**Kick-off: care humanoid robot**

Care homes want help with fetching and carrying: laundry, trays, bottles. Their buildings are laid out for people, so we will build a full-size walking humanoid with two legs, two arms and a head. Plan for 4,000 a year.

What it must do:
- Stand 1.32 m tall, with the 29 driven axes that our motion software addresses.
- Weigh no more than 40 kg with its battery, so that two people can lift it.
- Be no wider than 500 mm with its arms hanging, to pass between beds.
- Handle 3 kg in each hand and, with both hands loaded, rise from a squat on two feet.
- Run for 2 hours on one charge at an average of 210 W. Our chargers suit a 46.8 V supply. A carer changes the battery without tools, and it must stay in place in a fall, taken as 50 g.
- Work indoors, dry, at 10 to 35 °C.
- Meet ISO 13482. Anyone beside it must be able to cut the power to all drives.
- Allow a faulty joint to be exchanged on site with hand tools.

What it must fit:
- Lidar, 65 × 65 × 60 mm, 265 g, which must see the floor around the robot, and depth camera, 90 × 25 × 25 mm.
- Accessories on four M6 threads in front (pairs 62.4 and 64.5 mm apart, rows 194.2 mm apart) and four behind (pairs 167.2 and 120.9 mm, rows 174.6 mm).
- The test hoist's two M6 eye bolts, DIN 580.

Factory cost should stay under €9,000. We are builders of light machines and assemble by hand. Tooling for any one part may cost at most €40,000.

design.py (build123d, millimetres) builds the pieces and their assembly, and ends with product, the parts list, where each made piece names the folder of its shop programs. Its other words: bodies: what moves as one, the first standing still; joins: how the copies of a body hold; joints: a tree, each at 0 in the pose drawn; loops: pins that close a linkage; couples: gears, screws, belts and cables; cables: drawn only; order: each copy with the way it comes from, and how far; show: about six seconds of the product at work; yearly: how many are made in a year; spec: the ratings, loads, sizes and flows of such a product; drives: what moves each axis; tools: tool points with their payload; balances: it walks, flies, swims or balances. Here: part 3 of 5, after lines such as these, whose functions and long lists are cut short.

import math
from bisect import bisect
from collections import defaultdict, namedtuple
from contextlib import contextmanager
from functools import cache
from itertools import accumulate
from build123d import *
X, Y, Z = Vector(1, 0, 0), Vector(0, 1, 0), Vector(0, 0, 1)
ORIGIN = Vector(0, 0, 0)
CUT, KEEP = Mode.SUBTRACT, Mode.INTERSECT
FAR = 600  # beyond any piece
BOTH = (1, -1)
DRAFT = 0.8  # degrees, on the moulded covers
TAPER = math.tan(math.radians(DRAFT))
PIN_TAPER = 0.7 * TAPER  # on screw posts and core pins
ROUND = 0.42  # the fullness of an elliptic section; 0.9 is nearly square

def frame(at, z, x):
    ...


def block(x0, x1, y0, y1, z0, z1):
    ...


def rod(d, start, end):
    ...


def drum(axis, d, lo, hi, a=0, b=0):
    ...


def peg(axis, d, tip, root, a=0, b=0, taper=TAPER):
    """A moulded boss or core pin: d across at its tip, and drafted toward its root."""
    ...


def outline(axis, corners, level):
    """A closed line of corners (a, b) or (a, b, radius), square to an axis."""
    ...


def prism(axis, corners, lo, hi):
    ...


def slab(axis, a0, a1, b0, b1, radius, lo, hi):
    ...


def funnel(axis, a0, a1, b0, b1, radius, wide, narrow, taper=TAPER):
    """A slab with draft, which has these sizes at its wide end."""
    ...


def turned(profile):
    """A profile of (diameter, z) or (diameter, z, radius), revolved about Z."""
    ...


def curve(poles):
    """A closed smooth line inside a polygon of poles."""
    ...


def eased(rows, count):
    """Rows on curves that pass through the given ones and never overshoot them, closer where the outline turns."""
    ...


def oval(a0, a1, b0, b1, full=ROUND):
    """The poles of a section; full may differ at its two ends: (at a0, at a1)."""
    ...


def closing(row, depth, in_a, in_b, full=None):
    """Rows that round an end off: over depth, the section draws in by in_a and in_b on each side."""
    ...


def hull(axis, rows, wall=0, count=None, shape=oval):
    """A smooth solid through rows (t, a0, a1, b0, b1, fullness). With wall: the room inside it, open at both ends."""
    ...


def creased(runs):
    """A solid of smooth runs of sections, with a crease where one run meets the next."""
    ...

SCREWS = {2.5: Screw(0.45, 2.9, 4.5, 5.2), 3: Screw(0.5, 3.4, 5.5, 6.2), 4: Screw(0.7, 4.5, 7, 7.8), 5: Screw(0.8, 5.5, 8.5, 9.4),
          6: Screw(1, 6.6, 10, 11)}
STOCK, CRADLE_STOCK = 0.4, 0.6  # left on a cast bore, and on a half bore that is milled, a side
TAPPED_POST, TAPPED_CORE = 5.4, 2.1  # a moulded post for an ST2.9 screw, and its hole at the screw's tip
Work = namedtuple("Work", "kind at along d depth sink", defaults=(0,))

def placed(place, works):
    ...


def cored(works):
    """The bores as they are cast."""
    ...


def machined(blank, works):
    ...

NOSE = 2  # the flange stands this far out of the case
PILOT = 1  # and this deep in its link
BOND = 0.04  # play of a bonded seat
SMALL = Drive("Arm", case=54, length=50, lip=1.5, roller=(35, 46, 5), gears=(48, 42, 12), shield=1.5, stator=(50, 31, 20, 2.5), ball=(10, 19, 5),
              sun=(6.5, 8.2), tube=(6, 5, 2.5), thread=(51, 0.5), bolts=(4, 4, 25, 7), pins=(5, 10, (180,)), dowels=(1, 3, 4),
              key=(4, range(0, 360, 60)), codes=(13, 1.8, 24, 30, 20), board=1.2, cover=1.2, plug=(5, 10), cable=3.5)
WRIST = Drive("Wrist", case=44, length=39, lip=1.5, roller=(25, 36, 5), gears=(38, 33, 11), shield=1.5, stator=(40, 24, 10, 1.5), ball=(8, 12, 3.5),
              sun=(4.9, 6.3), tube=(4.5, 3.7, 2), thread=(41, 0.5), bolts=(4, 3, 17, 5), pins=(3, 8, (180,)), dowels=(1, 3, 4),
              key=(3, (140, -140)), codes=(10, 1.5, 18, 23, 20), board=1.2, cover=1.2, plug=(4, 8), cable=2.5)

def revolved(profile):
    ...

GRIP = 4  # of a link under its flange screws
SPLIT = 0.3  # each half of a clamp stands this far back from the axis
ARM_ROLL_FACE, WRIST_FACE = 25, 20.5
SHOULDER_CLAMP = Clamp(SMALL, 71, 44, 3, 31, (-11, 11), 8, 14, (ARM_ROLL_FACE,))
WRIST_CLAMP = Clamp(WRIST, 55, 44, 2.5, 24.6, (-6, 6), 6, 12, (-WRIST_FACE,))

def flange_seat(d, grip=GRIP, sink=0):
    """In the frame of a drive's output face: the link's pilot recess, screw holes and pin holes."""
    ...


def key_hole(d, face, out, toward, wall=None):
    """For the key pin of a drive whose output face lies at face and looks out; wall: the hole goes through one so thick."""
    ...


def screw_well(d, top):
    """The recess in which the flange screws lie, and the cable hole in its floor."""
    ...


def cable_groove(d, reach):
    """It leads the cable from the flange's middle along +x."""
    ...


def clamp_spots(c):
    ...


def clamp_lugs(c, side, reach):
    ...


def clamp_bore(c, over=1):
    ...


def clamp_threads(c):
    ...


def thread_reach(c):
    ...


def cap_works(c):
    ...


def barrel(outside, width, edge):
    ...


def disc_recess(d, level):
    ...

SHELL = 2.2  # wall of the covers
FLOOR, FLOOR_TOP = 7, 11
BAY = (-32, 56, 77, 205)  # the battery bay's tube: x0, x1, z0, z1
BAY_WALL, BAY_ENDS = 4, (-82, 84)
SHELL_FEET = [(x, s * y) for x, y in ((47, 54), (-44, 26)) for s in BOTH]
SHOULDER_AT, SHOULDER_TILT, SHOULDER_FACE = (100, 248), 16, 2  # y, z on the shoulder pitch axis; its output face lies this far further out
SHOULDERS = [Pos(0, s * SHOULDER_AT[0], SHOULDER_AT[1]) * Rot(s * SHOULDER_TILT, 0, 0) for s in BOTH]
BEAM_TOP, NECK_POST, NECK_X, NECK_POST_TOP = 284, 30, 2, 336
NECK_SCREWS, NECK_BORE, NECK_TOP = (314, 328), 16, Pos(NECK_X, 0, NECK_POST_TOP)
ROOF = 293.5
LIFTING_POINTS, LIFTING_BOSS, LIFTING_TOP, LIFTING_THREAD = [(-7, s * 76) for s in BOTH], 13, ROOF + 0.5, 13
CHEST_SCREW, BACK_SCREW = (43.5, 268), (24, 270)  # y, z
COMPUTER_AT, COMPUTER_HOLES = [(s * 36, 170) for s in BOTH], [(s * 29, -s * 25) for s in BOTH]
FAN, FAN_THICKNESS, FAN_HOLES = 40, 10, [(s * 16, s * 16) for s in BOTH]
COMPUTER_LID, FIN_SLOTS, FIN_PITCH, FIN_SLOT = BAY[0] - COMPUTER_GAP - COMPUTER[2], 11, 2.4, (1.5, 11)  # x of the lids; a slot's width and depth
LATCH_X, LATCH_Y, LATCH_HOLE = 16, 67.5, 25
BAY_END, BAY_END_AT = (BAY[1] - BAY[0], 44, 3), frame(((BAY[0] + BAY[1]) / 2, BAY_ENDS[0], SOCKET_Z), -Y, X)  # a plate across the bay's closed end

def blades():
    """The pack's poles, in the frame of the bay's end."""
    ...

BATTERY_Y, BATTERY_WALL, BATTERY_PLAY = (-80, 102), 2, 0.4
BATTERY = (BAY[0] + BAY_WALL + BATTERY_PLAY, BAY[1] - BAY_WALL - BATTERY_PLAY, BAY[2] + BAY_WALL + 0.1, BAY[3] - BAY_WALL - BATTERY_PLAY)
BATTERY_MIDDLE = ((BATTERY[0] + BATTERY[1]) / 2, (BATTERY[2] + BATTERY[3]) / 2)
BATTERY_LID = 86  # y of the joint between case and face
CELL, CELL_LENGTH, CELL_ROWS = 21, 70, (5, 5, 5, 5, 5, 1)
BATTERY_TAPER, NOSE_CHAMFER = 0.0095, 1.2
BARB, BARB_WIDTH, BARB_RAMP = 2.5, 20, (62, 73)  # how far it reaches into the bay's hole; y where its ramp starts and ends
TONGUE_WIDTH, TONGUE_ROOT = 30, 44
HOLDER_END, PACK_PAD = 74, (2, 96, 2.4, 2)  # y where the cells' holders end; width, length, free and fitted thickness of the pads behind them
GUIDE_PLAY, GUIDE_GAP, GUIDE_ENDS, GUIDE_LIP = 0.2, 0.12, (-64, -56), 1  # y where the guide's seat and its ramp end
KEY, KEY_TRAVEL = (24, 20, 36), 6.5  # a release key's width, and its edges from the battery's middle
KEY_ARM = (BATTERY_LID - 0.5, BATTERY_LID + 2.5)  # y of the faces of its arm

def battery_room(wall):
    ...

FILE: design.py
def make_battery_guide():
    """It lines the bay's closed end. It centres the tapered pack before the blades meet, and then carries its nose."""
    x0, x1, z0, z1 = BAY
    inset = lambda k, radius, y: outline("y", [(x0 + k, z0 + k, radius), (x1 - k, z0 + k, radius), (x1 - k, z1 - k, radius), (x0 + k, z1 - k, radius)], y)
    (seat, mouth), wall = GUIDE_ENDS, BAY_WALL + GUIDE_GAP

    def nose(y):
        k = BATTERY_TAPER * (BATTERY_LID - y) - GUIDE_PLAY
        a0, a1, b0, b1 = (v + s * k for v, s in zip(BATTERY, (1, -1, 1, -1)))
        return outline("y", [(a0, b0, 4), (a1, b0, 4), (a1, b1, 4), (a0, b1, 4)], y)

    with BuildPart() as guide:
        add(funnel("y", x0 + wall, x1 - wall, z0 + wall, z1 - wall, 1.2, mouth, BAY_ENDS[0], BATTERY_TAPER))
        add(Solid.make_loft([nose(BAY_ENDS[0]), nose(seat), inset(wall + GUIDE_LIP, 4, mouth)], ruled=True), mode=CUT)
    return guide.part


def pad_edges(side):
    """x of the edges of the pad behind a holder."""
    outer = BATTERY[1] - BATTERY_MIDDLE[0] - BATTERY_WALL - 0.25
    return BATTERY_MIDDLE[0] + side * (outer - PACK_PAD[0]), BATTERY_MIDDLE[0] + side * outer


def make_pack_pad():
    """It stands on z = 0, at its free thickness."""
    width, length, thickness, _ = PACK_PAD
    with BuildPart() as pad:
        Box(width, length, thickness, align=(Align.CENTER, Align.CENTER, Align.MIN))
    return pad.part


def battery_face_body(wall=0.0):
    """A drafted box with a bevelled front."""
    x0, x1, z0, z1 = BATTERY
    front = BATTERY_Y[1] - wall
    lean = wall + BATTERY_TAPER * (front - BATTERY_LID)
    return Solid.make_loft([outline("y", [(x0 + k, z0 + k, 4 - k), (x1 - k, z0 + k, 4 - k), (x1 - k, z1 - k, 4 - k), (x0 + k, z1 - k, 4 - k)], y)
                            for y, k in ((BATTERY_LID, wall), (front - 1, lean), (front, lean + 1))], ruled=True)


def finger_pockets(more=0.0):
    z = BATTERY_MIDDLE[1]
    return [funnel("y", LATCH_X - 14 - more, LATCH_X + 14 + more, *sorted((z + s * (KEY[1] - KEY_TRAVEL - 0.7 - more), z + s * (48 + more))), 3 + more,
                   BATTERY_Y[1] + (-1 if more > 1 else 1), BATTERY_LID + 6 - more) for s in BOTH]


def make_battery_face():
    z0, z1 = BATTERY[2:]
    x, z = BATTERY_MIDDLE
    front, stop = BATTERY_Y[1], HOLDER_END + PACK_PAD[3]
    with BuildPart() as face:
        add(battery_face_body())
        add(battery_face_body(BATTERY_WALL), mode=CUT)
        add(finger_pockets(BATTERY_WALL))
        floor = face.faces().filter_by(Axis.Y).sort_by_distance((x, front - BATTERY_WALL, z))[0]
        fillet([edge for root in floor.inner_wires() for edge in root.edges()], BATTERY_WALL / 2)
        for s in BOTH:  # a lip that laps the case, and stops the cells
            inner, outer = pad_edges(s)
            lip = [(inner + s * 0.1, stop), (outer, stop), (outer + s * 0.1, BATTERY_LID), (outer + s, BATTERY_LID), (outer + s, front - 1), (inner - s * 0.15, front - 1)]
            add(prism("z", lip, z0, z1) & prism("x", [(stop, z0 + 9), (front, z0 + 8), (front, z1 - 8), (stop, z1 - 9)], -FAR, FAR))
        floor = face.faces().filter_by(Axis.Y).sort_by_distance((x, front - BATTERY_WALL, z))[0]
        fillet(floor.edges().filter_by(Axis.Z).sort_by(SortBy.LENGTH)[-2:], BATTERY_WALL / 2)
        add(finger_pockets(), mode=CUT)
        add([slab("y", LATCH_X - KEY[0] / 2 - 0.5, LATCH_X + KEY[0] / 2 + 0.5, z + s * (KEY[1] - KEY_TRAVEL), z + s * (KEY[2] + 0.5), 2, 0, FAR) for s in BOTH], mode=CUT)
        add([block(x - 10, x + 18, 0, FAR, z - 2, z + 2), slab("y", x - 31, x - 15, z - 9, z + 9, 3, 0, FAR),
             block(LATCH_X - TONGUE_WIDTH / 2 - 2, LATCH_X + TONGUE_WIDTH / 2 + 2, 0, BATTERY_LID + 1, -FAR, FAR)], mode=CUT)
    return face.part


def key_room(wall):
    width, inner, outer = KEY
    return funnel("y", wall - width / 2, width / 2 - wall, inner + wall, outer - wall, 2.5 - 0.75 * wall, KEY_ARM[0], BATTERY_Y[1] - 2 - wall)


def make_release_key():
    """Pinched toward its twin, it draws its tongue's barb out of the bay. z = 0 is the battery's middle."""
    (width, _, outer), lid, (under, over) = KEY, BATTERY_LID, KEY_ARM
    tongue = lambda y: (BATTERY[3] - BATTERY[2]) / 2 - BATTERY_WALL - BATTERY_TAPER * (lid - y)
    side = [(over, outer - 1), (over, tongue(lid) - 2), (lid, tongue(lid)), (lid - 9, tongue(lid - 9)), (lid - 9, tongue(lid) - 2.4),
            (under, tongue(lid) - 2.6), (under, outer - 1)]
    web = [(under + 1, outer - 1), (under + 1, tongue(lid) - 1), (lid - 9, tongue(lid) - 1), (lid - 9, tongue(lid) - 6), (under - 3, outer - 0.9)]
    plan = lambda y0, y1, top: prism("z", [(y0 + TAPER * 12, lid - 9), (y1 - TAPER * 12, lid - 9), (y1, top), (y0, top)], 0, FAR)
    with BuildPart() as key:
        add(key_room(0))
        add(prism("x", side, -FAR, FAR) & plan(2 - width / 2, width / 2 - 2, over))
        add([prism("x", web, -FAR, FAR) & plan(x - 0.9, x + 0.9, over) for x in (-6, 6)])
        add(key_room(2), mode=CUT)
    return key.part


def make_battery_panel():
    """The charge lamps and the power button, as they stand through the face."""
    x, z = BATTERY_MIDDLE
    front = BATTERY_Y[1]
    with BuildPart() as panel:
        add([block(x - 32, x + 22, front - 5, front - 2, z - 10, z + 10), slab("y", x - 30.7, x - 15.3, z - 8.7, z + 8.7, 3, front - 3, front)])
        add([block(x - 9 + 7 * k, x - 4 + 7 * k, front - 3, front - 0.2, z - 1.7, z + 1.7) for k in range(4)])
    return panel.part


def make_cells():
    """26 cells 21700 with the protection board and its blades. Their two holders are tapered like the case, and bear on its floor, roof and flanks."""
    x0, x1, z0, z1 = BATTERY
    x, z = BATTERY_MIDDLE
    first, step = BATTERY_Y[0] + 22, CELL + 1
    with BuildPart() as cells:
        add([drum("x", CELL, x - CELL_LENGTH / 2, x + CELL_LENGTH / 2, first + k * step, z + (n - (count - 1) / 2) * step)
             for k, count in enumerate(CELL_ROWS) for n in range(count)])
        add([block(x + s * (CELL_LENGTH / 2 - 2), s * FAR, -FAR, HOLDER_END, 0, FAR) & battery_room(BATTERY_WALL + BOND) for s in BOTH])
        add([block(x0 + 4, x1 - 4, BATTERY_Y[0] + 6.4, BATTERY_Y[0] + 8.5, z - 50, z + 50), *(BAY_END_AT * blade for blade in blades())])
    return cells.part


# ---------------------------------------------------------------- Chest and back

# z, front, the front panel's sharp edge, back, half width, half width of the panel's flat, x and y of its shoulder, rise toward the flanks
HIP_ROWS = [(FLOOR_TOP, 58.5, 42.5, -50, 70, 49, 55.5, 58.5, 0), (42, 65.4, 44, -59.5, 82.5, 52, 62, 66.5, 0), (74, 70, 42.5, -67, 96.5, 56, 65, 86, 0)]
BELLY_ROWS = [HIP_ROWS[-1], (125, 75.5, 42.5, -71, 99.5, 59, 66, 86.5, 2), (175, 78, 42.5, -72.5, 101.5, 61, 66.5, 87, 5)]
CHEST_ROWS = [(180, 80.5, 42.5, -72.5, 101.8, 58, 69, 87, 5), (205, 78.5, 42.5, -72, 103.5, 56, 67, 88, 2), (235, 72, 41, -69.5, 105, 55, 60, 89, 0),
              (264, 61, 33, -62, 104, 54, 49, 88, 0), (283, 45, 23, -51, 100, 50, 35, 84, 0),
              (291, 31, 14, -40, 94, 44, 23, 77, 0), (294, 16, 6, -27, 82, 36, 11.5, 66, 0)]
TORSO_SEAM = [(0, 320), (0, 218), (40, 214), (40, -20)]  # x, z: under the shoulder it follows the front panel's edge
SHOULDER_WALL = SHOULDER_FACE - 2.5  # the flank under the shoulder, along its axis
VENTS = [(2, z) for z in (181, 187, 193, 199)]  # x, z of the slots under the right arm
# The M6 holes: y, z, x of the skin. On the chest the skin is closed over them, and is drilled through when a fitting is ordered
CHEST_HOLES = [(s * y / 2, z, x) for y, z, x in ((62.4, 265.2, 59.6), (64.5, 71, 68.4)) for s in BOTH]
BACK_HOLES = [(s * y / 2, z, x) for y, z, x in ((167.2, 247, -55), (120.9, 72.4, -60)) for s in BOTH]
INSERT_M6, LABEL = (7, 8), (11, 0.3)
INSERT_SUNK, INSERT_MELT = 4.5, 0.2  # a heat-set insert's top lies so far under the skin; its seat is so much under its knurl


def torso_section(side, z, front, edge, back, half, panel, knee, knee_y, rise, seam):
    """Two curves that meet in the front panel's sharp edges. side: the half, chest (1) or back (-1), for which the flanks lean in from the seam."""
    lean = lambda x: (x, half - side * TAPER * (x - seam))
    fall = 0.3 * (front - knee)
    face = [(front, 0.35 * panel), (front - 0.75 * fall, panel - 4), (front - fall, panel), (front - fall - 0.15 * (front - knee), panel + 4), (knee, knee_y), lean(edge)]
    rear = [(back, 0.4 * half), (back * 0.96, 0.82 * half), lean(back * 0.6), lean((edge + back) / 2), lean(edge - 8), lean(edge)]
    curves = []
    for poles, middle in ((face, front), (rear, back)):
        poles = [*poles[::-1], (middle, 0), *((x, -y) for x, y in poles)]
        knots = [0] * 3 + list(range(len(poles) - 2)) + [len(poles) - 3] * 3
        curves.append(Edge.make_bspline([Vector(x, y, z + rise * (y / half) ** 2) for x, y in poles], knots, 3))
    return Wire(curves)


def torso_body(side, wall=0.0):
    def inside(z, front, edge, back, half, panel, knee, knee_y, rise):
        top = max(z - 255, 0) / 40
        inset = wall * (1.1 + 0.25 * top)
        level, seam = z - wall * (0.95 * top + (z == FLOOR_TOP) - (z == CHEST_ROWS[0][0])), TORSO_SEAM[2 if z < TORSO_SEAM[1][1] else 1][0]
        return level, front - inset, edge - 0.3 * inset, back + inset, half - inset, panel, knee - 0.8 * inset, knee_y - 0.6 * inset, rise, seam

    hips, belly, chest = ([torso_section(side, *row) for row in eased([inside(*row) for row in rows], count)]
                          for rows, count in ((HIP_ROWS, 7), (BELLY_ROWS, 7), (CHEST_ROWS, 16)))
    return creased([hips, belly, [belly[-1], chest[0]], chest])


@cache
def torso_solid(side, wall=0.0):
    with BuildPart() as torso:
        add(torso_body(side, wall))
        add([place * Pos(0, s * (SHOULDER_WALL - wall), 0) * Rot(0, 0, -s * side * DRAFT) * block(-FAR, FAR, 0, s * FAR, -FAR, FAR)
             for s, place in zip(BOTH, SHOULDERS)], mode=CUT)
        add(Pos(0, 0, ROOF - wall) * Rot(0, side * DRAFT, 0) * block(-FAR, FAR, -FAR, FAR, 0, FAR), mode=CUT)
    return torso.part


def torso_openings(side):
    """The other half, the floor, and the ways for shoulders, neck, lifting points, and the battery with its barbs."""
    (x0, x1, z0, z1), seam, notch = BATTERY, TORSO_SEAM[2][0], LIFTING_BOSS / 2 + 0.5
    lower, upper = ([(x, z + s * TAPER * (seam - x0 - abs(seam - x)), 4 * (x != seam)) for x in (x0 - 0.5, seam, x1 + 0.5)]
                    for z, s in ((z0 - 1, -1), (z1 + 1.3, 1)))
    return [prism("y", [*((x + side * 0.2, z + side * 0.1) for x, z in TORSO_SEAM), (-side * FAR, TORSO_SEAM[-1][1]),
                        (-side * FAR, TORSO_SEAM[0][1])], -FAR, FAR),
            Pos(HIP_ROWS[0][2 - side] + side * 3, 0, FLOOR_TOP) * Rot(0, 0.7 * side * DRAFT, 0) * block(-side * FAR, 0, -FAR, FAR, -FAR, 0),
            *(place * drum("y", SMALL.case + 2, -s * 14, s * 20) for s, place in zip(BOTH, SHOULDERS)), drum("z", NECK_POST + 14, 270, FAR, NECK_X),
            prism("y", lower + upper[::-1], 60, FAR),
            *(prism("z", [(1, y - notch - 0.2), (x - notch, y - notch, notch - 0.2), (x - notch, y + notch, notch - 0.2), (1, y + notch + 0.2)], 280, FAR)
              for x, y in LIFTING_POINTS if side < 0),
            *([funnel("x", 60, 150, z0 - BARB - 1.2, z1 + BARB + 1.5, 0, seam + 1, LATCH_X - BARB_WIDTH / 2 - 1)] if side < 0 else [])]


def vents():
    return [funnel("y", x - 14.3, x + 14.3, z - 2, z + 2, 1.5, -112, -95) for x, z in VENTS]


def torso_works(side):
    return [Work("drill", Vector(x, y, FLOOR_TOP), Z, 2.3, 7) for x, y in SHELL_FEET if x * side > 0]


@cache
def torso_moulding(side):
    holes = CHEST_HOLES if side > 0 else BACK_HOLES
    with BuildPart() as bosses:
        add([peg("x", INSERT_M6[0] + 6, x - side * 14.5, x + side * 14, y, z) for y, z, x in holes])
        add([funnel("x", y - 5, y + 5, FLOOR_TOP - 0.25, FLOOR_TOP + 6.4, 0, x + side * 20, x - side * 4) for x, y in SHELL_FEET if x * side > 0])
        add([peg("x", TAPPED_POST, -SPLIT, 90, s * CHEST_SCREW[0], CHEST_SCREW[1], PIN_TAPER) if side > 0
             else peg("x", 10, -10, -90, s * BACK_SCREW[0], BACK_SCREW[1])
             for s in BOTH])
        add(torso_solid(side, SHELL / 2), mode=KEEP)
    with BuildPart() as half:
        add(torso_solid(side))
        add(torso_solid(side, SHELL), mode=CUT)
        other, *openings = torso_openings(side)
        add(other, mode=CUT)
        add(bosses.part)
        for opening in openings:
            add(opening, mode=CUT)
        for y, z, x in holes:  # an insert's seat, which has no draft, and its way in
            deep = x - side * (INSERT_SUNK + INSERT_M6[1])
            add([drum("x", INSERT_M6[0] - INSERT_MELT, deep - 1, x - INSERT_SUNK + 0.5, y, z), peg("x", INSERT_M6[0] + 0.1, deep, deep - 5, y, z, PIN_TAPER)]
                if side > 0 else [drum("x", INSERT_M6[0] - INSERT_MELT, deep + 0.5, x, y, z), peg("x", INSERT_M6[0] + 0.1, x + INSERT_SUNK, x - 20, y, z, PIN_TAPER)],
                mode=CUT)
        if side > 0:
            add([peg("x", TAPPED_CORE, 11, -1, s * CHEST_SCREW[0], CHEST_SCREW[1], PIN_TAPER) for s in BOTH], mode=CUT)
        else:
            add([hole for s in BOTH
                 for hole in (peg("x", SCREWS[3].clear, -9, -15, s * BACK_SCREW[0], BACK_SCREW[1]),
                              peg("x", 6.2, -14, -90, s * BACK_SCREW[0], BACK_SCREW[1]))] + vents(), mode=CUT)
    return half.part


def make_label():
    return revolved([(0, 0), (LABEL[0], 0), (LABEL[0], LABEL[1]), (0, LABEL[1])])


def make_torso_half(side):
    """The chest (1) or the back (-1)."""
    return machined(torso_moulding(side), torso_works(side))


DUCT_WALL, DUCT_FLANGE, FAN_LEAD = 1.5, 3, 144.5  # z of the holes for the fans' plugs
GASKET, GASKET_GAP = 3, 2  # its free and its fitted thickness
DUCT_PLAN = [(COMPUTER_LID, 60), (COMPUTER_LID, -71.5, 3), (-45, -81, 12), (-35.5, -85.2, 6), (18.5, -85.9)]  # x, y of its inner side
DUCT_SIDE = [(-100, 138), (-24, 139), (-14, 165.6), (18.5, 166.1), (18.5, 202.8), (-10, 207.6), (-100, 208.8)]  # x, z


def duct_zone(wall):
    (back, left), *bends, (front, right) = DUCT_PLAN
    plan = [(back - wall, left - wall), *((x - wall * a, y - wall * b, r) for (x, y, r), (a, b) in zip(bends, ((1, 0.33), (0.65, 0.8), (0.2, 1)))),
            (front - wall, right - wall), (front - wall, -150), (-150, -150), (-150, left - wall + 100 * TAPER)]
    side = [(x - wall * a, z + wall * b) for (x, z), (a, b) in zip(DUCT_SIDE, ((0, 1), (0.7, 1), (0.7, 1), (1, 1), (1, -0.85), (0.1, -1), (0, -1)))]
    return prism("z", plan, 100, 250) & prism("y", side, -FAR, FAR)


def duct_rim(inner, outer):
    """A band round the duct's edge, between two depths under the back's wall."""
    with BuildPart() as rim:
        add(duct_zone(-DUCT_FLANGE))
        add(duct_zone(DUCT_WALL), mode=CUT)
        add(torso_body(-1, SHELL + outer), mode=KEEP)
        add(torso_body(-1, SHELL + inner), mode=CUT)
    return rim.part


def make_air_duct():
    """A channel that the back closes. Its floor lies on the computers' fins, and the fans stand in it: they draw air in at the waist and through
    the fins, and blow it along here to the vents."""
    with BuildPart() as channel:
        add(duct_zone(0))
        add(duct_zone(DUCT_WALL), mode=CUT)
        add(torso_body(-1, SHELL + GASKET_GAP + 0.5), mode=KEEP)
        add(duct_rim(GASKET_GAP + DUCT_WALL, GASKET_GAP))
        add([drum("x", size, COMPUTER_LID + 1, COMPUTER_LID - DUCT_WALL - 1, y + a, z + b) for y, z in COMPUTER_AT
             for size, (a, b) in ((FAN - 3, (0, 0)), (6, (0, FAN_LEAD - z)), *((SCREWS[3].clear, (-u, v)) for u, v in FAN_HOLES))], mode=CUT)
    return channel.part


def make_duct_gasket():
    """At its free thickness: the back squeezes it by a third."""
    return duct_rim(GASKET_GAP, GASKET_GAP - GASKET)


# ---------------------------------------------------------------- Neck and head

NECK_ROWS = [(280, -54, 54, -84, 84, 0.5), (289, -48, 46, -79, 79, 0.48), (297, -39, 35, -60, 60, 0.46), (305, -30, 29, -39, 39, 0.46),
             (318, -24, 27.2, -30, 30, 0.5), (334, -22, 26.6, -28.3, 28.3, 0.52), (352, -20.5, 26, -27.6, 27.6, 0.52)]
NECK_SEAM = [(-40, 353), (0, 347), (32, 330.5), (60, 330.5)]  # x, z
MICROPHONES, MICROPHONE_AT = (-21, -7, 7, 21), (18, 297.5)  # y of each; x, z of their board
THROAT = (7.5, 311, 326)  # the recess in the collar's front: half width, z0, z1
HEAD_ROWS = [(331, 28, 64, -11, 11, 0.5), (338, 6, 74, -23, 23, 0.55), (352, -14, 84, -34, 34, 0.6), (380, -50, 94, -45.5, 45.5, (0.5, 0.7)),
             (411, -71, 98, -55.5, 55.5, (0.5, 0.74)), (431, -69, 95, -54.5, 54.5, (0.5, 0.72)),
             (451, -59, 81, -50.5, 50.5, (0.5, 0.64)), (468, -42, 61, -38.5, 38.5, (0.5, 0.54)), (479, -22, 39, -23, 23, 0.46),
             (484, 0, 16, -6, 6, 0.44)]
HELMET_ROOM = [*HEAD_ROWS[3:7], (466.5, -43, 62, -39, 39, (0.5, 0.54)), (476.5, -23, 40, -24, 24, 0.46), (481.5, -4, 20, -10, 10, 0.44)]
FACE, FACE_CROWN = [(90, 474), (68, 449, 120), (46, 413, 36), (47, 374, 120), (55, 326)], 300  # x, z of the face's middle line; its radius seen from above
HEAD_FLOOR, HEAD_SPLIT, FLOOR_RIDGE, CHIN_TOP = 413.5, 416.5, 20, 349.5  # the floor's underside rises both ways from its ridge, for draft
HOOP_BACK, HOOP_WALL = [(FLOOR_RIDGE, HEAD_FLOOR, 9), (31, 386, 40), (30, 362, 14), (10, CHIN_TOP, 14)], 2
FACE_OPENING = [(0, 347.5), (17, 347.5), (33, 366), (41, 398), (42, 410), (30, 410)]  # poles y, z of its left half
LIGHT_RING = [(0, 338), (17, 338), (34, 356), (47, 392), (54, 423), (42, 445), (20, 454)]
RING_WIDTH, RING_DEPTH, RING_PROUD, FACE_WALL = 3.4, 1.7, 0.8, 3
LED_WIDTH, LED_THICKNESS, LED_LEAD = 2.6, 0.9, (50, 420)  # the strip under the light ring; y, z of the hole for its leads
BROW, BROW_Z = (39, 2.4), 416.5  # half width and half height of the brow light, and its middle
BROW_STRIP = (37.6, 39.8, 38)  # x0, x1 and half length of the LED strip behind it
CAMERA, CAMERA_AT, CAMERA_SCREWS = (25, 90, 25), Pos(40.5, 0, 442.8) * Rot(0, 48, 0), (-22.5, 22.5)
LIDAR, LIDAR_X, LIDAR_DOME, LIDAR_TOP, DOME_RIM = (65, 36.5), -11.5, 44, 453.5, 3  # it hangs upside down
BRIDGE_PLATE, BRIDGE_POSTS = 3, [(LIDAR_X, s * 37) for s in BOTH]
LIDAR_SCREWS = [(LIDAR_X + a * 24, b * 18) for a in BOTH for b in BOTH]
HELMET_SCREWS = [(x, s * y) for x, y in ((-44, 39.5), (-4, 50.4)) for s in BOTH]
STEM, STEM_FOOT, STEM_ROOF, STEM_PLAY, COLLAR = 36, 308, 2.4, 0.5, (-50, 52, 65)
HOOP_WAY = [(NECK_X + 6.5, 4.6, 341), (22, 8, 341), (38, 23, 345.5), (38, 36, 367), (37, 42.5, 386), (32, 47.5, 405),
            (29, 47.5, 424)]  # of the cables to the head
HEAD_CABLE = 2.8
# A fan on the helmet's floor blows down and out. The air comes in round the lidar's dome
HEAD_FAN, HEAD_FAN_X, HEAD_OUTLET, LIDAR_GAP, LIDAR_RECESS = 20, -54.5, (8, 17), 2.5, 1
BRIDGE_FINS, BRIDGE_FIN = (-12, -6, 0, 6, 12), (1.6, 7)  # y of each; thickness and height


def collar_outline(inset=0.0):
    x0, x1, half = COLLAR
    return Solid.extrude(Face(curve([Vector(a, b, 250) for a, b in oval(x0 + inset, x1 - inset, inset - half, half - inset)])), Z * 110)


def neck_holes():
    """For the microphones in front, and for the driver that reaches the stem's screws behind."""
    return ([drum("x", 1.8, 20, FAR, y, MICROPHONE_AT[1]) for y in MICROPHONES],
            [peg("x", 6.2, -12, -60, 0, z) for z in NECK_SCREWS])


def throat():
    half, z0, z1 = THROAT
    return funnel("x", -half - 1, half + 1, z0 - 1, z1 + 1, 2, 90, NECK_X + STEM / 2)


def over_seam(rise=0.0):
    return prism("y", [*((x, z + rise) for x, z in NECK_SEAM), (NECK_SEAM[-1][0], 380), (NECK_SEAM[0][0], 380)], -FAR, FAR)


def neck_room(wall):
    return hull("z", NECK_ROWS, wall) - over_seam(-1.1 * wall)


def stem_way():
    return peg("z", STEM + 1.1, CHIN_TOP + 4, 320, NECK_X, 0, 0.7 * TAPER)


def make_neck():
    """A shell round the head's stem; its skirt lies on the shoulders."""
    with BuildPart() as neck:
        add(hull("z", NECK_ROWS))
        add(collar_outline(), mode=KEEP)
        add([torso_body(0, -0.3), over_seam()], mode=CUT)
        add(neck_room(SHELL), mode=CUT)
        add([stem_way(), throat(), *(hole for holes in neck_holes() for hole in holes)], mode=CUT)
    return neck.part


def make_microphones():
    with BuildPart() as array:
        add(slab("x", -23, 23, MICROPHONE_AT[1] - 2.5, MICROPHONE_AT[1] + 2.5, 2, MICROPHONE_AT[0], MICROPHONE_AT[0] + 1.6))
    return array.part


def face_cut(back=0.0, front=60.0):
    """The room between the face moved back, and moved forward."""
    side = Face(outline("y", [*((x - back, *c) for x, *c in FACE), *((x + front, *c) for x, *c in FACE[::-1])], 0))
    axis = Axis((FACE[2][0] - FACE_CROWN, 0, 0), Z)
    return Solid.revolve(side.rotate(axis, -18), 36, axis)


def face_curve(half, x):
    """A closed line inside the poles of its left half and their mirror images."""
    poles = [*half, (0, half[-1][1]), *((-y, z) for y, z in half[:0:-1])]
    return curve([Vector(x, y, z) for y, z in poles[2:] + poles[:2]])


def face_line(half, grow=0.0):
    """A closed line on the face, grown evenly and drawn out along X."""
    line = face_curve(half, 20).edge()
    points = [line @ (k / 60) + (line % (k / 60)).cross(X) * grow for k in range(60)]
    return Solid.extrude(Face(Wire([Edge.make_spline(points, periodic=True)])), X * 90)


def face_band(width, back, front):
    with BuildPart() as band:
        add(face_line(LIGHT_RING, width / 2))
        add(face_line(LIGHT_RING, -width / 2), mode=CUT)
        add(face_cut(back, front), mode=KEEP)
    return band.part


def make_light_ring():
    """The diffuser."""
    return face_band(RING_WIDTH, RING_DEPTH - LED_THICKNESS, RING_PROUD)


def make_led_ring():
    return face_band(LED_WIDTH, RING_DEPTH, LED_THICKNESS - RING_DEPTH)


def brow_bar(play=0.0):
    """The brow light seen from the front: it tapers to its ends."""
    half, high = BROW
    ends = [(s * (half + play), t * (0.65 * high + play), 1.2) for s, t in ((1, -1), (1, 1), (-1, 1), (-1, -1))]
    corners = [*ends[:2], (0, 1.15 * high + play, 600), *ends[2:], (0, -1.15 * high - play, 600)]
    return prism("x", [(y, BROW_Z + z, r) for y, z, r in corners], 30, 90)


def make_brow_light():
    with BuildPart() as light:
        add(brow_bar())
        add(face_cut(FACE_WALL - RING_PROUD, RING_PROUD), mode=KEEP)
    return light.part


def make_face():
    """One plate of smoked polycarbonate, through which the camera looks. It closes the helmet and the hoop, and carries both lights."""
    with BuildPart() as face:
        add(hull("z", HEAD_ROWS))
        add(face_cut(FACE_WALL, 0), mode=KEEP)
        add(face_band(RING_WIDTH + 0.2, RING_DEPTH, 2), mode=CUT)
        add([face_line(FACE_OPENING), brow_bar(0.1), drum("x", 2.4, 30, FAR, *LED_LEAD)], mode=CUT)
    return face.part


def make_led_strip():
    with BuildPart() as strip:
        add(block(*BROW_STRIP[:2], -BROW_STRIP[2], BROW_STRIP[2], HEAD_SPLIT, HEAD_SPLIT + 1.8))
    return strip.part


def floor_level(x):
    return HEAD_FLOOR + PIN_TAPER * abs(x - FLOOR_RIDGE)


def behind_hoop():
    """The room between helmet and neck."""
    return prism("y", [(-90, floor_level(-90)), *HOOP_BACK, (-90, CHIN_TOP - TAPER * 100)], -FAR, FAR)


def face_tunnel(more=0.0, outside=False):
    """The opening through the hoop, which narrows to the rear; more: into its wall. outside: that wall's other face, which leans the other way."""
    def line(x, narrow, rise):
        low, top = FACE_OPENING[0][1], HEAD_FLOOR + PIN_TAPER * (x - FLOOR_RIDGE) - 0.2
        half = [(y + (more - narrow) * min(y / 28, 1), z + (rise - more) * max(1 - (z - low) / 35, 0)) for y, z in FACE_OPENING[:-2]]
        return face_curve([*half, *((y + more - narrow, top + more) for y, _ in FACE_OPENING[-2:])], x)
    return Solid.make_loft([line(*end) for end in (((60, -0.2, 1.3), (-10, -1.2, 0.4)) if outside else ((60, -0.5, 1), (-10, 0.6, 2.1)))], ruled=True)


def flared(a0, a1, b0, b1, full):
    """An oval that goes on widening toward a1, for a core that leaves that way."""
    a = (a0 + a1) / 2
    return [(u + 25 * (u > a + 1), v + math.copysign(TAPER * 1.5, v) * (u + 25 * (u > a + 1) - 42) * (abs(v) > 0.499 * (b1 - b0)))
            for u, v in oval(a0, a1, b0, b1, full)]


def under_seam(rise):
    return prism("y", [*((x, z + rise) for x, z in NECK_SEAM[:3]), (70, NECK_SEAM[2][1] + rise - 0.6), (70, 300), (-40, 300)], -FAR, FAR)


def hoop_channel(wall):
    """The hoop is hollow, and open to the front until the face goes on; the cables lie in it"""
    sill, back = NECK_POST_TOP + 0.3 + STEM_ROOF + wall - HOOP_WALL, FLOOR_RIDGE + 2 + wall
    end, half = NECK_X + 4, FACE_OPENING[-2][0] + wall - 1.4
    side = [(70, 425), (back - 1, 425), (back + 1, 405), *((x + wall, z - 0.4 * wall, r + wall) for x, z, r in HOOP_BACK[1:3]),
            (HOOP_BACK[3][0], CHIN_TOP - wall), (end, CHIN_TOP - wall - 0.1), (end, sill + 0.2), (NECK_X + STEM / 2, sill),
            (NECK_SEAM[2][0] + 1, NECK_SEAM[2][1] + 1.2 + wall), (70, NECK_SEAM[2][1] + 0.6 + wall)]
    with BuildPart() as channel:
        add(hull("z", HEAD_ROWS[:7], wall, shape=flared))
        add(under_seam(0.3 + 1.15 * wall), mode=CUT)
        add(funnel("x", -14 + wall, 14 - wall, 330, 350, 0, 28, end - 1, 0.05))
        add(prism("y", side, -FAR, FAR), mode=KEEP)
        add([face_tunnel(wall, True), funnel("x", -half, half, 404, 440, 0, 0, 75)], mode=CUT)
    return channel.part


def stem_bore():
    """For the neck's post. A boss hangs in it, and holds the plug."""
    top, foot = CHIN_TOP - 3.6, NECK_POST_TOP + 0.3
    with BuildPart() as bore:
        add(peg("z", NECK_POST + STEM_PLAY - 2 * PIN_TAPER * (top - foot), top, 290, NECK_X, 0, PIN_TAPER))
        add(peg("z", NECK_BORE + 4.5, foot, top + 1, NECK_X), mode=CUT)
        add(peg("z", NECK_BORE + 0.1, top, foot - 1, NECK_X, 0, PIN_TAPER))
    return bore.part


def floor_holes():
    length, width = HEAD_OUTLET
    return [drum("z", LIDAR_DOME + 2 * LIDAR_GAP, 410, FAR, LIDAR_X), *(drum("z", SCREWS[3].clear, 410, FAR, *p) for p in BRIDGE_POSTS + HELMET_SCREWS),
            slab("z", HEAD_FAN_X - length, HEAD_FAN_X, -width / 2, width / 2, 3, 410, FAR),
            slab("z", LIDAR_X - 31, LIDAR_X + 37, -31, 31, 6, HEAD_SPLIT - LIDAR_RECESS, FAR)]


def face_frame_works():
    return [Work("drill", Vector(NECK_X - STEM / 2 - 0.3, 0, z), X, SCREWS[3].clear, 4) for z in NECK_SCREWS]

@cache
def face_frame_moulding():
    """The open hoop of the face, with the helmet's floor above and a stem into the neck below."""
    with BuildPart() as frame_:
        add(hull("z", HEAD_ROWS))
        add([face_cut(FACE_WALL), block(-FAR, FAR, -FAR, FAR, HEAD_SPLIT, FAR), under_seam(0.3)], mode=CUT)
        add(peg("z", STEM, STEM_FOOT, CHIN_TOP + 2, NECK_X, 0, PIN_TAPER))
        add(behind_hoop(), mode=CUT)
        add(face_tunnel(), mode=CUT)
        add(hoop_channel(HOOP_WALL), mode=CUT)
        add([stem_bore(), *floor_holes()], mode=CUT)
    return frame_.part


def make_face_frame():
    return machined(face_frame_moulding(), face_frame_works())


def helmet_openings():
    return [block(-FAR, FAR, -FAR, FAR, HEAD_SPLIT, 0), face_cut(FACE_WALL, FAR)]


def make_helmet():
    with BuildPart() as bosses:
        add([peg("z", 5.4, HEAD_SPLIT - 1, 470, *p) for p in HELMET_SCREWS])
        add(hull("z", HELMET_ROOM, SHELL / 2), mode=KEEP)
    with BuildPart() as helmet:
        add(hull("z", HEAD_ROWS))
        add(hull("z", HELMET_ROOM, SHELL), mode=CUT)
        add(bosses.part)
        for opening in helmet_openings():
            add(opening, mode=CUT)
        add([peg("z", 2.15, HEAD_SPLIT + 11.5, HEAD_SPLIT - 1, *p) for p in HELMET_SCREWS], mode=CUT)
    return helmet.part


def sensor_bridge_works():
    return [*(Work("drill", Vector(*p, LIDAR_TOP), Z, SCREWS[3].clear, BRIDGE_PLATE) for p in LIDAR_SCREWS),
            *(Work("tap", Vector(*p, HEAD_SPLIT), Z, 3, 7) for p in BRIDGE_POSTS),
            *placed(CAMERA_AT, [Work("drill", Vector(-CAMERA[0] / 2, y, 0), -X, SCREWS[3].clear, BRIDGE_PLATE + 0.5) for y in CAMERA_SCREWS])]


@cache
def sensor_bridge_casting():
    """Lidar and camera hang on it, and its fins give their heat to the fan's air"""
    back, top, side = -CAMERA[0] / 2, LIDAR_TOP + BRIDGE_PLATE, BRIDGE_POSTS[0][1]
    plan = [(LIDAR_X - 28.5, 22.5, 4), (LIDAR_X - 6, 22.5), (LIDAR_X - 4, side), (LIDAR_X + 4, side), (LIDAR_X + 6, 22.5), (LIDAR_X + 28.5, 22.5, 4),
            (LIDAR_X + 28.5, 14), (33.3, 14)]
    with BuildPart() as bridge:
        add(prism("z", plan + [(x, -y, *r) for x, y, *r in plan[::-1]], LIDAR_TOP, top))
        add([prism("x", [(s * (side - 4), HEAD_SPLIT), (s * (side + 4), HEAD_SPLIT), (s * (side + 4), top, 5), (s * (side - 4), top)], LIDAR_X - 4,
                   LIDAR_X + 4) for s in BOTH])
        add([prism("y", [(LIDAR_X - 26, top), (LIDAR_X - 19, top + BRIDGE_FIN[1], 3), (LIDAR_X + 34, top + BRIDGE_FIN[1], 3), (LIDAR_X + 38, top)],
                   y - BRIDGE_FIN[0] / 2, y + BRIDGE_FIN[0] / 2) for y in BRIDGE_FINS])
        add(CAMERA_AT * slab("x", -27, 27, -4.5, 6.5, 4, back - BRIDGE_PLATE - 0.5, back))
    return bridge.part


def make_sensor_bridge():
    return machined(sensor_bridge_casting(), sensor_bridge_works())


def make_camera():
    depth, length, height = CAMERA
    with BuildPart() as camera:
        add(slab("x", -length / 2, length / 2, -height / 2, height / 2, 11, -depth / 2, depth / 2))
        add([drum("x", 8, depth / 2 - 1, FAR, y) for y in (-32, -12, 17, 32)] + [drum("x", 3, -FAR, 3 - depth / 2, y) for y in CAMERA_SCREWS],
            mode=CUT)
    return camera.part


def make_lidar():
    side, height = LIDAR
    with BuildPart() as lidar:
        add(slab("z", LIDAR_X - side / 2, LIDAR_X + side / 2, -side / 2, side / 2, 14, LIDAR_TOP - height, LIDAR_TOP))
        add(Pos(LIDAR_X, 0, 0) * turned([(0, LIDAR_TOP), (LIDAR_DOME, LIDAR_TOP), (LIDAR_DOME, LIDAR_TOP - 60, 20), (0, LIDAR_TOP - 60)]))
        add(drum("z", LIDAR_DOME + DOME_RIM / 2, HEAD_FLOOR - DOME_RIM / 2, LIDAR_TOP, LIDAR_X))
        add([drum("z", 3, LIDAR_TOP - 5, LIDAR_TOP, *p) for p in LIDAR_SCREWS], mode=CUT)
    return lidar.part


# ---------------------------------------------------------------- Shoulder bracket
# Y is the pitch axis, y = 0 its output face.

SHOULDER_ROLL_AT = (36, -14)  # y, z of the roll axis
SHOULDER_SEAT = frame(ORIGIN, Y, -X)
SHOULDER_CRADLE = frame((0, *SHOULDER_ROLL_AT), X, Y)
SHOULDER_ROWS = [(-PILOT, -23, 23, -24, 38, 0.64), (10, -22.7, 22.7, -30, 34, 0.68), (24, -21.5, 21.5, -30, 28, 0.76), (37, -21, 21, -30, 22.3, 0.84)]


def shoulder_bracket_works():
    return placed(SHOULDER_SEAT, flange_seat(SMALL)) + placed(SHOULDER_CRADLE, [clamp_bore(SHOULDER_CLAMP), *clamp_threads(SHOULDER_CLAMP)])


@cache
def shoulder_bracket_casting():
    with BuildPart() as bracket:
        add(SHOULDER_CRADLE * barrel(SHOULDER_CLAMP.outside, SHOULDER_CLAMP.width, 1.5))
        add(hull("y", SHOULDER_ROWS))
        add([SHOULDER_CRADLE * lug for lug in clamp_lugs(SHOULDER_CLAMP, -1, thread_reach(SHOULDER_CLAMP))])
        add([block(-FAR, FAR, SHOULDER_ROLL_AT[0] - SPLIT, FAR, -FAR, FAR), *cored(shoulder_bracket_works())], mode=CUT)
        add([SHOULDER_SEAT * drum("z", SMALL.cable + 8, -5, 10), slab("y", -12.5, 12.5, -12.5, 12.5, 3.6, GRIP, 60),
             SHOULDER_SEAT * cable_groove(SMALL, 40), *(SHOULDER_SEAT * drum("z", SMALL.pin + 2, GRIP, 60, *p) for p in SMALL.pin_places())], mode=CUT)
    return bracket.part


def make_shoulder_bracket():
    return machined(shoulder_bracket_casting(), shoulder_bracket_works())


# ---------------------------------------------------------------- Shoulder fork
# X is the roll axis.

ARM_YAW_AT = (6, -70)  # y of the yaw axis, z of its output face
FORK_ROLL_SEAT = frame((ARM_ROLL_FACE, 0, 0), X, -Z)
FORK_YAW_SEAT = frame((0, *ARM_YAW_AT), Z, X)
SHOULDER_FORK_ROWS = [(32.5, -34, 34, -6, 6, 0.7), (30.5, -37, 37, -12.5, 12.5, 0.7), (24.5, -40, 40, -22, 22, 0.72),
                      (13, -41.3, 41.3, -30.5, 32.5, 0.76), (0, -41.5, 41.5, -33, 37, 0.78), (-20, -41, 41, -31, 41, 0.74),
                      (-44, -37, 37, -27, 41.5, 0.58), (ARM_YAW_AT[1] - PILOT, -32.5, 32.5, -26.5, 39.5, 0.45)]
FORK_REAR_CHEEK, CRADLE_SWEEP = -32, 37.5
BRACKET_ROOM = [(-60, 60), (-60, -60), (-26, -55, 10), (9, -50, 14), (24, -33), (60, 8), (60, 60)]  # y, z: what the bracket and its flange sweep
SHOULDER_DISC, SHOULDER_DISC_X = 38, 40


def shoulder_fork_works():
    return placed(FORK_ROLL_SEAT, flange_seat(SMALL)) + placed(FORK_YAW_SEAT, flange_seat(SMALL))


@cache
def shoulder_fork_casting():
    gap = (FORK_REAR_CHEEK, ARM_ROLL_FACE - PILOT)
    with BuildPart() as fork:
        add(hull("z", SHOULDER_FORK_ROWS))
        add([drum("x", 2 * CRADLE_SWEEP, *gap), prism("x", BRACKET_ROOM, *gap)], mode=CUT)
        add(prism("x", [(-60, -12), (-30, -17), (-21, -28, 25), (-6, -34, 14), (-8, -55, 10), (-60, -60)], -FAR, FAR), mode=CUT)
        add([FORK_ROLL_SEAT * screw_well(SMALL, 30), FORK_YAW_SEAT * screw_well(SMALL, 60),
             FORK_ROLL_SEAT * disc_recess(SHOULDER_DISC, SHOULDER_DISC_X - ARM_ROLL_FACE), drum("x", SHOULDER_DISC + 0.8, -SHOULDER_DISC_X, -60)],
            mode=CUT)
        add([prism("x", [(-2.8, 0), (2.8, 0), (ARM_YAW_AT[0] + 2.8, -62), (ARM_YAW_AT[0] - 2.8, -62)], 10, ARM_ROLL_FACE + 7.5),
             drum("x", 31, FORK_REAR_CHEEK + 1, -FAR)], mode=CUT)
    return fork.part


def make_shoulder_fork():
    return machined(shoulder_fork_casting(), shoulder_fork_works())


# ---------------------------------------------------------------- Upper arm
# Z is the yaw axis, z = 0 its output face. A front and a rear half clamp the yaw and elbow drives; the front serves both arms.

ELBOW_AT, ELBOW_FACE = (16, -113.5), 25
ELBOW_BARREL, ELBOW_HALF = 63, 22.5
UPPER_ARM_ROWS = [(-6, -32.5, 32.5, -32.5, 32.5, 0.46), (-26, -33.5, 32.5, -33, 33, 0.48), (-48, -32, 29.3, -30.6, 30.6, 0.46),
                  (-59, -30, 23.4, -28.7, 28.7, 0.5), (-70, -27.3, 20, -26.7, 26.7, 0.54), (-85, -23, 22.5, -24.3, 24.3, 0.6),
                  (-105, -17.5, 30, -22, 22, 0.7), (-118, -14.5, 30, -21, 21, 0.7)]
UPPER_ARM_ROOM = [(-49, -25, 24, -25, 25, ROUND), (-56, -27, 21, -26, 26, 0.48), (-69, -24.5, 16.8, -23.6, 23.6, 0.54),
                  (-85, -20, 19, -19.5, 19.5, 0.6), (-100, -15, 24, -18.5, 18.5, 0.66)]
UPPER_ARM_SEAM = [(0, 10), (0, -58), (ELBOW_AT[0], -82), (ELBOW_AT[0], -160)]
UPPER_ARM_SCREWS = [(0, s * 29.8, -24) for s in BOTH] + [(ELBOW_AT[0], s * 9, ELBOW_AT[1] - 30) for s in BOTH] + [(4, s * 19, -64) for s in BOTH]  # x of the seam, y, z
UPPER_ARM_SEAT, UPPER_ARM_SPOT = 8, 6  # the screws' heads from the seam; a flat boss for the drill where the seam slants
ARM_TAB = (28, 32, -7, 7)  # x0, x1, y0, y1: it stands in the gap under the shoulder, and marks the yaw axis' zero
ELBOW_RECESS = 37.5
ELBOW_CAP = (-ELBOW_FACE - ELBOW_HALF - 0.4, -SMALL.length - 8)  # the levels of its rim and its back, in the drive's frame
ELBOW_LEAD = frame((ELBOW_AT[0], ELBOW_FACE, ELBOW_AT[1]), Y, (-0.6, 0, 0.8))  # x is the way in which the elbow's plug looks


def upper_arm_works(side):
    bores = [Work("bore", Vector(0, 0, 0), -Z, SMALL.case, SMALL.length + 0.5),
             Work("bore", Vector(ELBOW_AT[0], ELBOW_HALF + 2, ELBOW_AT[1]), -Y, SMALL.case, 2 * ELBOW_HALF + 4)]
    if side > 0:
        keys = key_hole(SMALL, ORIGIN, Z, X) + [w for s in BOTH for w in key_hole(SMALL, (ELBOW_AT[0], s * ELBOW_FACE, ELBOW_AT[1]), Y * s, X)]
        return bores + keys + [Work(kind, Vector(x - 2, y, z), X, 3, depth)
                               for (x, y, z), (kind, depth) in zip(UPPER_ARM_SCREWS, [("tap", 9)] * 2 + [("tap through", 12)] * 2 + [("tap through", 15)] * 2)]
    return bores + [Work("drill", Vector(x - UPPER_ARM_SEAT, y, z), X, SCREWS[3].clear, UPPER_ARM_SEAT + 2) for x, y, z in UPPER_ARM_SCREWS]


@cache
def upper_arm_shell():
    with BuildPart() as room:
        add(hull("z", UPPER_ARM_ROOM))
        add([block(-FAR, FAR, y - math.copysign(4.8, y), 2 * y, z - 4.8, z + 4.8) for _, y, z in UPPER_ARM_SCREWS[4:]], mode=CUT)
    with BuildPart() as arm:
        add(hull("z", UPPER_ARM_ROWS))
        add([drum("y", 2 * ELBOW_RECESS, s * (ELBOW_HALF + 0.3), s * FAR, *ELBOW_AT) for s in BOTH], mode=CUT)
        add([frame((ELBOW_AT[0], 0, ELBOW_AT[1]), Y, X) * barrel(ELBOW_BARREL, 2 * ELBOW_HALF, 2),
             *(drum("x", 7.6, x - UPPER_ARM_SEAT, x + 9, y, z) for x, y, z in UPPER_ARM_SCREWS[2:4])])
        add(room.part, mode=CUT)
        add(cored(upper_arm_works(1)), mode=CUT)
        add([drum("x", SCREWS[3].pocket, x - UPPER_ARM_SEAT, -FAR, y, z) for x, y, z in UPPER_ARM_SCREWS], mode=CUT)
    return arm.part


@cache
def upper_arm_casting(side):
    with BuildPart() as half:
        add(upper_arm_shell())
        add(prism("y", [*((x + side * SPLIT, z) for x, z in UPPER_ARM_SEAM), (side * FAR, -160), (side * FAR, 10)], -FAR, FAR), mode=KEEP)
        if side > 0:
            add(slab("z", *ARM_TAB, 1.5, UPPER_ARM_ROWS[0][0] - 1, -NOSE))
            add([drum("x", UPPER_ARM_SPOT, x - 2, x + 4, y, z) for x, y, z in UPPER_ARM_SCREWS[4:]])
        else:
            add([drum("x", UPPER_ARM_SPOT + 1, x - 2.6, x + 4, y, z) for x, y, z in UPPER_ARM_SCREWS[4:]], mode=CUT)
            add(ELBOW_LEAD * block(31.6, 41, -2.6, 2.6, -ELBOW_FACE - 10, -FAR), mode=CUT)
    return half.part


def make_upper_arm(side):
    return machined(upper_arm_casting(side), upper_arm_works(side))


def elbow_cap_room(more=0.0):
    """Its inside, with the cable's way; more: into its wall."""
    (rim, back), case = ELBOW_CAP, SMALL.case + 2 * more
    way_out = prism("y", [(20, 0), (40.4 + more, 0), (40.3 + more, rim - 2.8 - more), (32.4 + more / 2, back + 3.4 - more), (20, back + 3.4 - more)], -FAR, FAR)
    return [turned([(0, back + 2 - more), (case - 9, back + 2 - more), (case - 1.4, back + 3.4 - more), (case - 1.2, -SMALL.length - more),
                    (case + 0.2, -SMALL.length - more), (case + 0.2, 0), (0, 0)]),
            way_out & funnel("z", 0, 60, -2.7 - more, 2.7 + more, 0, rim + 1, back)]


def make_elbow_cap():
    """In the elbow drive's frame; it covers the plug."""
    rim, back = ELBOW_CAP
    hood = prism("y", [(28, rim), (35.5, rim), (35.5, rim - 2.6), (42, rim - 2.6), (42, rim - 3.8), (33, back + 2), (28, back + 2)], -FAR, FAR)
    with BuildPart() as cap:
        add(turned([(0, rim), (SMALL.case + 7, rim), (SMALL.case + 6.7, back + 2, 2), (SMALL.case - 8, back), (0, back)]))
        add(hood & funnel("z", 0, 60, -4.6, 4.6, 0, rim, back))  # over the cable
        add(elbow_cap_room(), mode=CUT)
    return cap.part


# ---------------------------------------------------------------- Forearm
# Y is the elbow's axis, X lies along the forearm.

WRIST_ROLL_AT = (100, 2, -10)  # the wrist roll drive's output face
FOREARM_SEAT = frame((0, ELBOW_FACE, 0), Y, X)
FOREARM_ROWS = [(-26.5, 0, 34, -5, 5, 0.7), (-24.5, 0, 37, -11, 11, 0.72), (-19, -2, 39, -19, 19, 0.76), (-9, -4, 40, -25.5, 25, 0.8),
                (4, -10, 40, -29, 26.5, 0.8), (24, -22, 39, -37, 23.5, (0.6, 0.72)),
                (44, -27.5, 35.5, -40.5, 20, (0.44, 0.54)), (63, -27.8, 32, -40, 19.6, 0.43)]
ELBOW_DISC, ELBOW_DISC_Y = 40, 38.6
ELBOW_SWEEP = [(-60, -70), (22, -70), (40, -26, 40), (38, 6, 40), (48, 22), (48, 60), (-60, 60)]  # x, z: what the upper arm needs
FOREARM_SCREW, FOREARM_SLIT = (56, -29), 1.5  # x, y
FOREARM_LUG = 8


def forearm_works():
    x, y, z = WRIST_ROLL_AT
    return [*placed(FOREARM_SEAT, flange_seat(SMALL)), Work("bore", Vector(64, y, z), -X, SMALL.case, 64 - x + SMALL.length),
            Work("drill", Vector(*FOREARM_SCREW, z + FOREARM_LUG), -Z, SCREWS[4].clear, FOREARM_LUG),
            Work("tap through", Vector(*FOREARM_SCREW, z), -Z, 4, FOREARM_LUG)]


@cache
def forearm_casting():
    x, y, z = WRIST_ROLL_AT
    with BuildPart() as forearm:
        add(hull("x", FOREARM_ROWS))
        add(prism("y", ELBOW_SWEEP, ELBOW_FACE - PILOT, -FAR), mode=CUT)
        add(slab("z", FOREARM_SCREW[0] - 6, FOREARM_SCREW[0] + 6, FOREARM_SCREW[1] - 4.5, -20, 4, z - FOREARM_LUG, z + FOREARM_LUG))
        add([*cored(forearm_works()), drum("x", SMALL.case - 8, 43.5, 60, y, z), FOREARM_SEAT * screw_well(SMALL, 30),
             FOREARM_SEAT * disc_recess(ELBOW_DISC, ELBOW_DISC_Y - ELBOW_FACE)], mode=CUT)
        add([block(0, 51.5, 18, ELBOW_FACE + 7.5, -3.5, 2.8), block(30, 70, y, -FAR, z - FOREARM_SLIT / 2, z + FOREARM_SLIT / 2),
             drum("z", SCREWS[4].pocket, z + FOREARM_LUG, FAR, *FOREARM_SCREW)], mode=CUT)
    return forearm.part


def make_forearm():
    return machined(forearm_casting(), forearm_works())


# ---------------------------------------------------------------- Wrist
# One fork joins the roll drive to the pitch drive, the same piece the yaw drive to the hand. In it X is the roll axis, x = 0 the output face.

WRIST_REACH, WRIST_SPAN = 38, 46
WRIST_DISC_TOP, CHEEK_RADIUS = 7, 20
WRIST_ROLL_SEAT = frame(ORIGIN, X, -Y)
WRIST_PITCH_SEAT = frame((WRIST_REACH, -WRIST_FACE, 0), -Y, -X)
CHEEK_COVER_Y, CHEEK_SCREWS = 22.6, [(3, s * 10) for s in BOTH]
# One skin runs over the disc and both cheeks.
WRIST_FORK_ROWS = [(-PILOT, -28.4, 28.4, -28.4, 28.4, ROUND), (3, -29.4, 29.6, -29.4, 29.4, 0.44), (12, -30, 30.8, -29.6, 29.6, (0.46, 0.56)),
                   (28, -30, 31, -29, 29, (0.48, 0.62)), (42, -29.6, 30.6, -28, 28, (0.5, 0.64)), (52, -27.6, 29, -26, 26, (0.5, 0.62)),
                   (59, -22.5, 24.6, -22, 22, (0.5, 0.6))]


def cheek_outline():
    """Seen along the pitch axis: a round tip, and flanks that sweep out into the disc."""
    half = [(-5, 35), (WRIST_DISC_TOP, 35), (WRIST_DISC_TOP, CHEEK_RADIUS + 0.5, 6), (WRIST_REACH + CHEEK_RADIUS, CHEEK_RADIUS - 0.3, CHEEK_RADIUS - 1)]
    return half + [(x, -z, *r) for x, z, *r in half[::-1]]


@cache
def wrist_fork_skin():
    return hull("x", WRIST_FORK_ROWS) & prism("y", cheek_outline(), -50, 50)


def wrist_fork_works():
    return (placed(WRIST_ROLL_SEAT, flange_seat(SMALL)) + placed(WRIST_PITCH_SEAT, flange_seat(WRIST))
            + [Work("tap", Vector(x, CHEEK_COVER_Y, z), -Y, 2.5, 5) for x, z in CHEEK_SCREWS])


@cache
def wrist_fork_casting():
    with BuildPart() as fork:
        add(wrist_fork_skin())
        add(prism("z", [(WRIST_DISC_TOP, 40), (WRIST_DISC_TOP, PILOT - WRIST_FACE, 2.5), (70, PILOT - WRIST_FACE), (70, 40)], -FAR, FAR), mode=CUT)
        add([block(-FAR, FAR, CHEEK_COVER_Y, FAR, -FAR, FAR), drum("x", 11, -FAR, 20), block(-2, 20, 0, -WRIST_FACE - 5.2, -2, 2),
             block(0, WRIST_REACH, 0, -WRIST_FACE - 5.2, -2, 2), WRIST_PITCH_SEAT * drum("z", 8, -2, 5.2)], mode=CUT)
        add([WRIST_ROLL_SEAT * drum("z", SCREWS[4].pocket, GRIP, 12, *p) for p in SMALL.bolt_places()]
            + [WRIST_PITCH_SEAT * drum("z", SCREWS[3].pocket, GRIP, 20, *p) for p in WRIST.bolt_places()]
            + [seat * drum("z", d.pin + 1.4, GRIP, 12, *p) for seat, d in ((WRIST_ROLL_SEAT, SMALL), (WRIST_PITCH_SEAT, WRIST)) for p in d.pin_places()],
            mode=CUT)
    return fork.part


def make_wrist_fork():
    return machined(wrist_fork_casting(), wrist_fork_works())


def cheek_works():
    return [Work("drill", Vector(x, CHEEK_COVER_Y, z), Y, SCREWS[2.5].clear, 2) for x, z in CHEEK_SCREWS]


@cache
def cheek_casting():
    with BuildPart() as cheek:
        add(wrist_fork_skin())
        add(block(-FAR, FAR, CHEEK_COVER_Y, FAR, -FAR, FAR), mode=KEEP)
        add([drum("y", SCREWS[2.5].pocket, CHEEK_COVER_Y + 2, FAR, x, z) for x, z in CHEEK_SCREWS]
            + [slab("y", 11, WRIST_REACH + 11, -12, 12, 8, 0, CHEEK_COVER_Y + 3.5)], mode=CUT)
    return cheek.part


def make_wrist_cheek():
    return machined(cheek_casting(), cheek_works())


# The body between the pitch drive (Y, at x = 0) and the yaw drive (Z, at x = WRIST_SPAN).
WRIST_CLAMPS = [frame(ORIGIN, Y, -X), frame((WRIST_SPAN, 0, 0), Z, X)]
WRIST_FLANKS, WRIST_EDGE = (-18.8, 22), 3.5  # along a drive's axis: beside its flange, and over its plug; the radius of a barrel's edges
WRIST_ROWS = [(SPLIT, -27.5, 27.5, WRIST_EDGE), (6, -26.8, 26.8, 4), (12, -24.6, 24.8, 5), (17.5, -21.2, 22.8, 6.2), (WRIST_SPAN / 2, *WRIST_FLANKS, 7)]  # x, z0, z1, corner radius
WRIST_WAY = [Vector(17.5, 19.4, 12.4), Vector(WRIST_SPAN - 17.5, 12.4, 19.4)]  # of the cable from drive to drive


def wrist_body_works():
    return [w for place in WRIST_CLAMPS for w in placed(place, [clamp_bore(WRIST_CLAMP, 8), *clamp_threads(WRIST_CLAMP)])]


@cache
def wrist_body_casting():
    """One closed skin that flows from the pitch drive's barrel into the yaw drive's."""
    near = [(x, *WRIST_FLANKS, z0, z1, r) for x, z0, z1, r in WRIST_ROWS]
    rows = eased(near + [(WRIST_SPAN - x, z0, z1, y0, y1, r) for x, y0, y1, z0, z1, r in near[-2::-1]], 15)
    run = (WRIST_WAY[1] - WRIST_WAY[0]).normalized()
    with BuildPart() as body:
        add(Solid.make_loft([outline("x", [(y0, z0, r), (y1, z0, r), (y1, z1, r), (y0, z1, r)], x) for x, y0, y1, z0, z1, r in rows]))
        add([drum("y", WRIST.case - 2 * STOCK, -FAR, FAR), drum("z", WRIST.case - 2 * STOCK, -FAR, FAR, WRIST_SPAN)], mode=CUT)
        add(rod(WRIST.cable + 2, WRIST_WAY[0] - run * 4, WRIST_WAY[1] + run * 4), mode=CUT)
    return body.part


@cache
def wrist_cap_casting():
    """It completes a barrel; its screws lie in pockets."""
    c, (lo, hi), half = WRIST_CLAMP, WRIST_FLANKS, SCREWS[WRIST_CLAMP.screw].pocket / 2
    with BuildPart() as cap:
        add(turned([(0, lo), (c.outside, lo, WRIST_EDGE), (c.outside, hi, WRIST_EDGE), (0, hi)]))
        add([block(SPLIT, -FAR, -FAR, FAR, -FAR, FAR), *cored(cap_works(c))], mode=CUT)
        add([slab("x", y - math.copysign(half, y), 2 * y, z - half, z + half, half - 0.1, c.seat, FAR) for y, z in clamp_spots(c)], mode=CUT)
    return cap.part


def make_wrist_cap():
    return machined(wrist_cap_casting(), cap_works(WRIST_CLAMP))


def make_wrist_body():
    return machined(wrist_body_casting(), wrist_body_works())


# ---------------------------------------------------------------- Hand
# The left hand: X toward the fingers, the thumb up, the palm toward -Y; x = 0 is its cuff's face on the fork.

PALM_ROWS = [(PILOT, -25, 25, -26, 26, 0.45), (14, -23, 23, -26, 27, (0.44, 0.48)), (34, -21.5, 21, -31, 36, (0.4, 0.56)), (58, -20.5, 18, -38, 42, (0.36, 0.64)),
             (78, -20, 14, -40, 43, (0.42, 0.7)), *closing((84, -20, 12, -40, 43, (0.46, 0.72)), 10, 8, 6)]
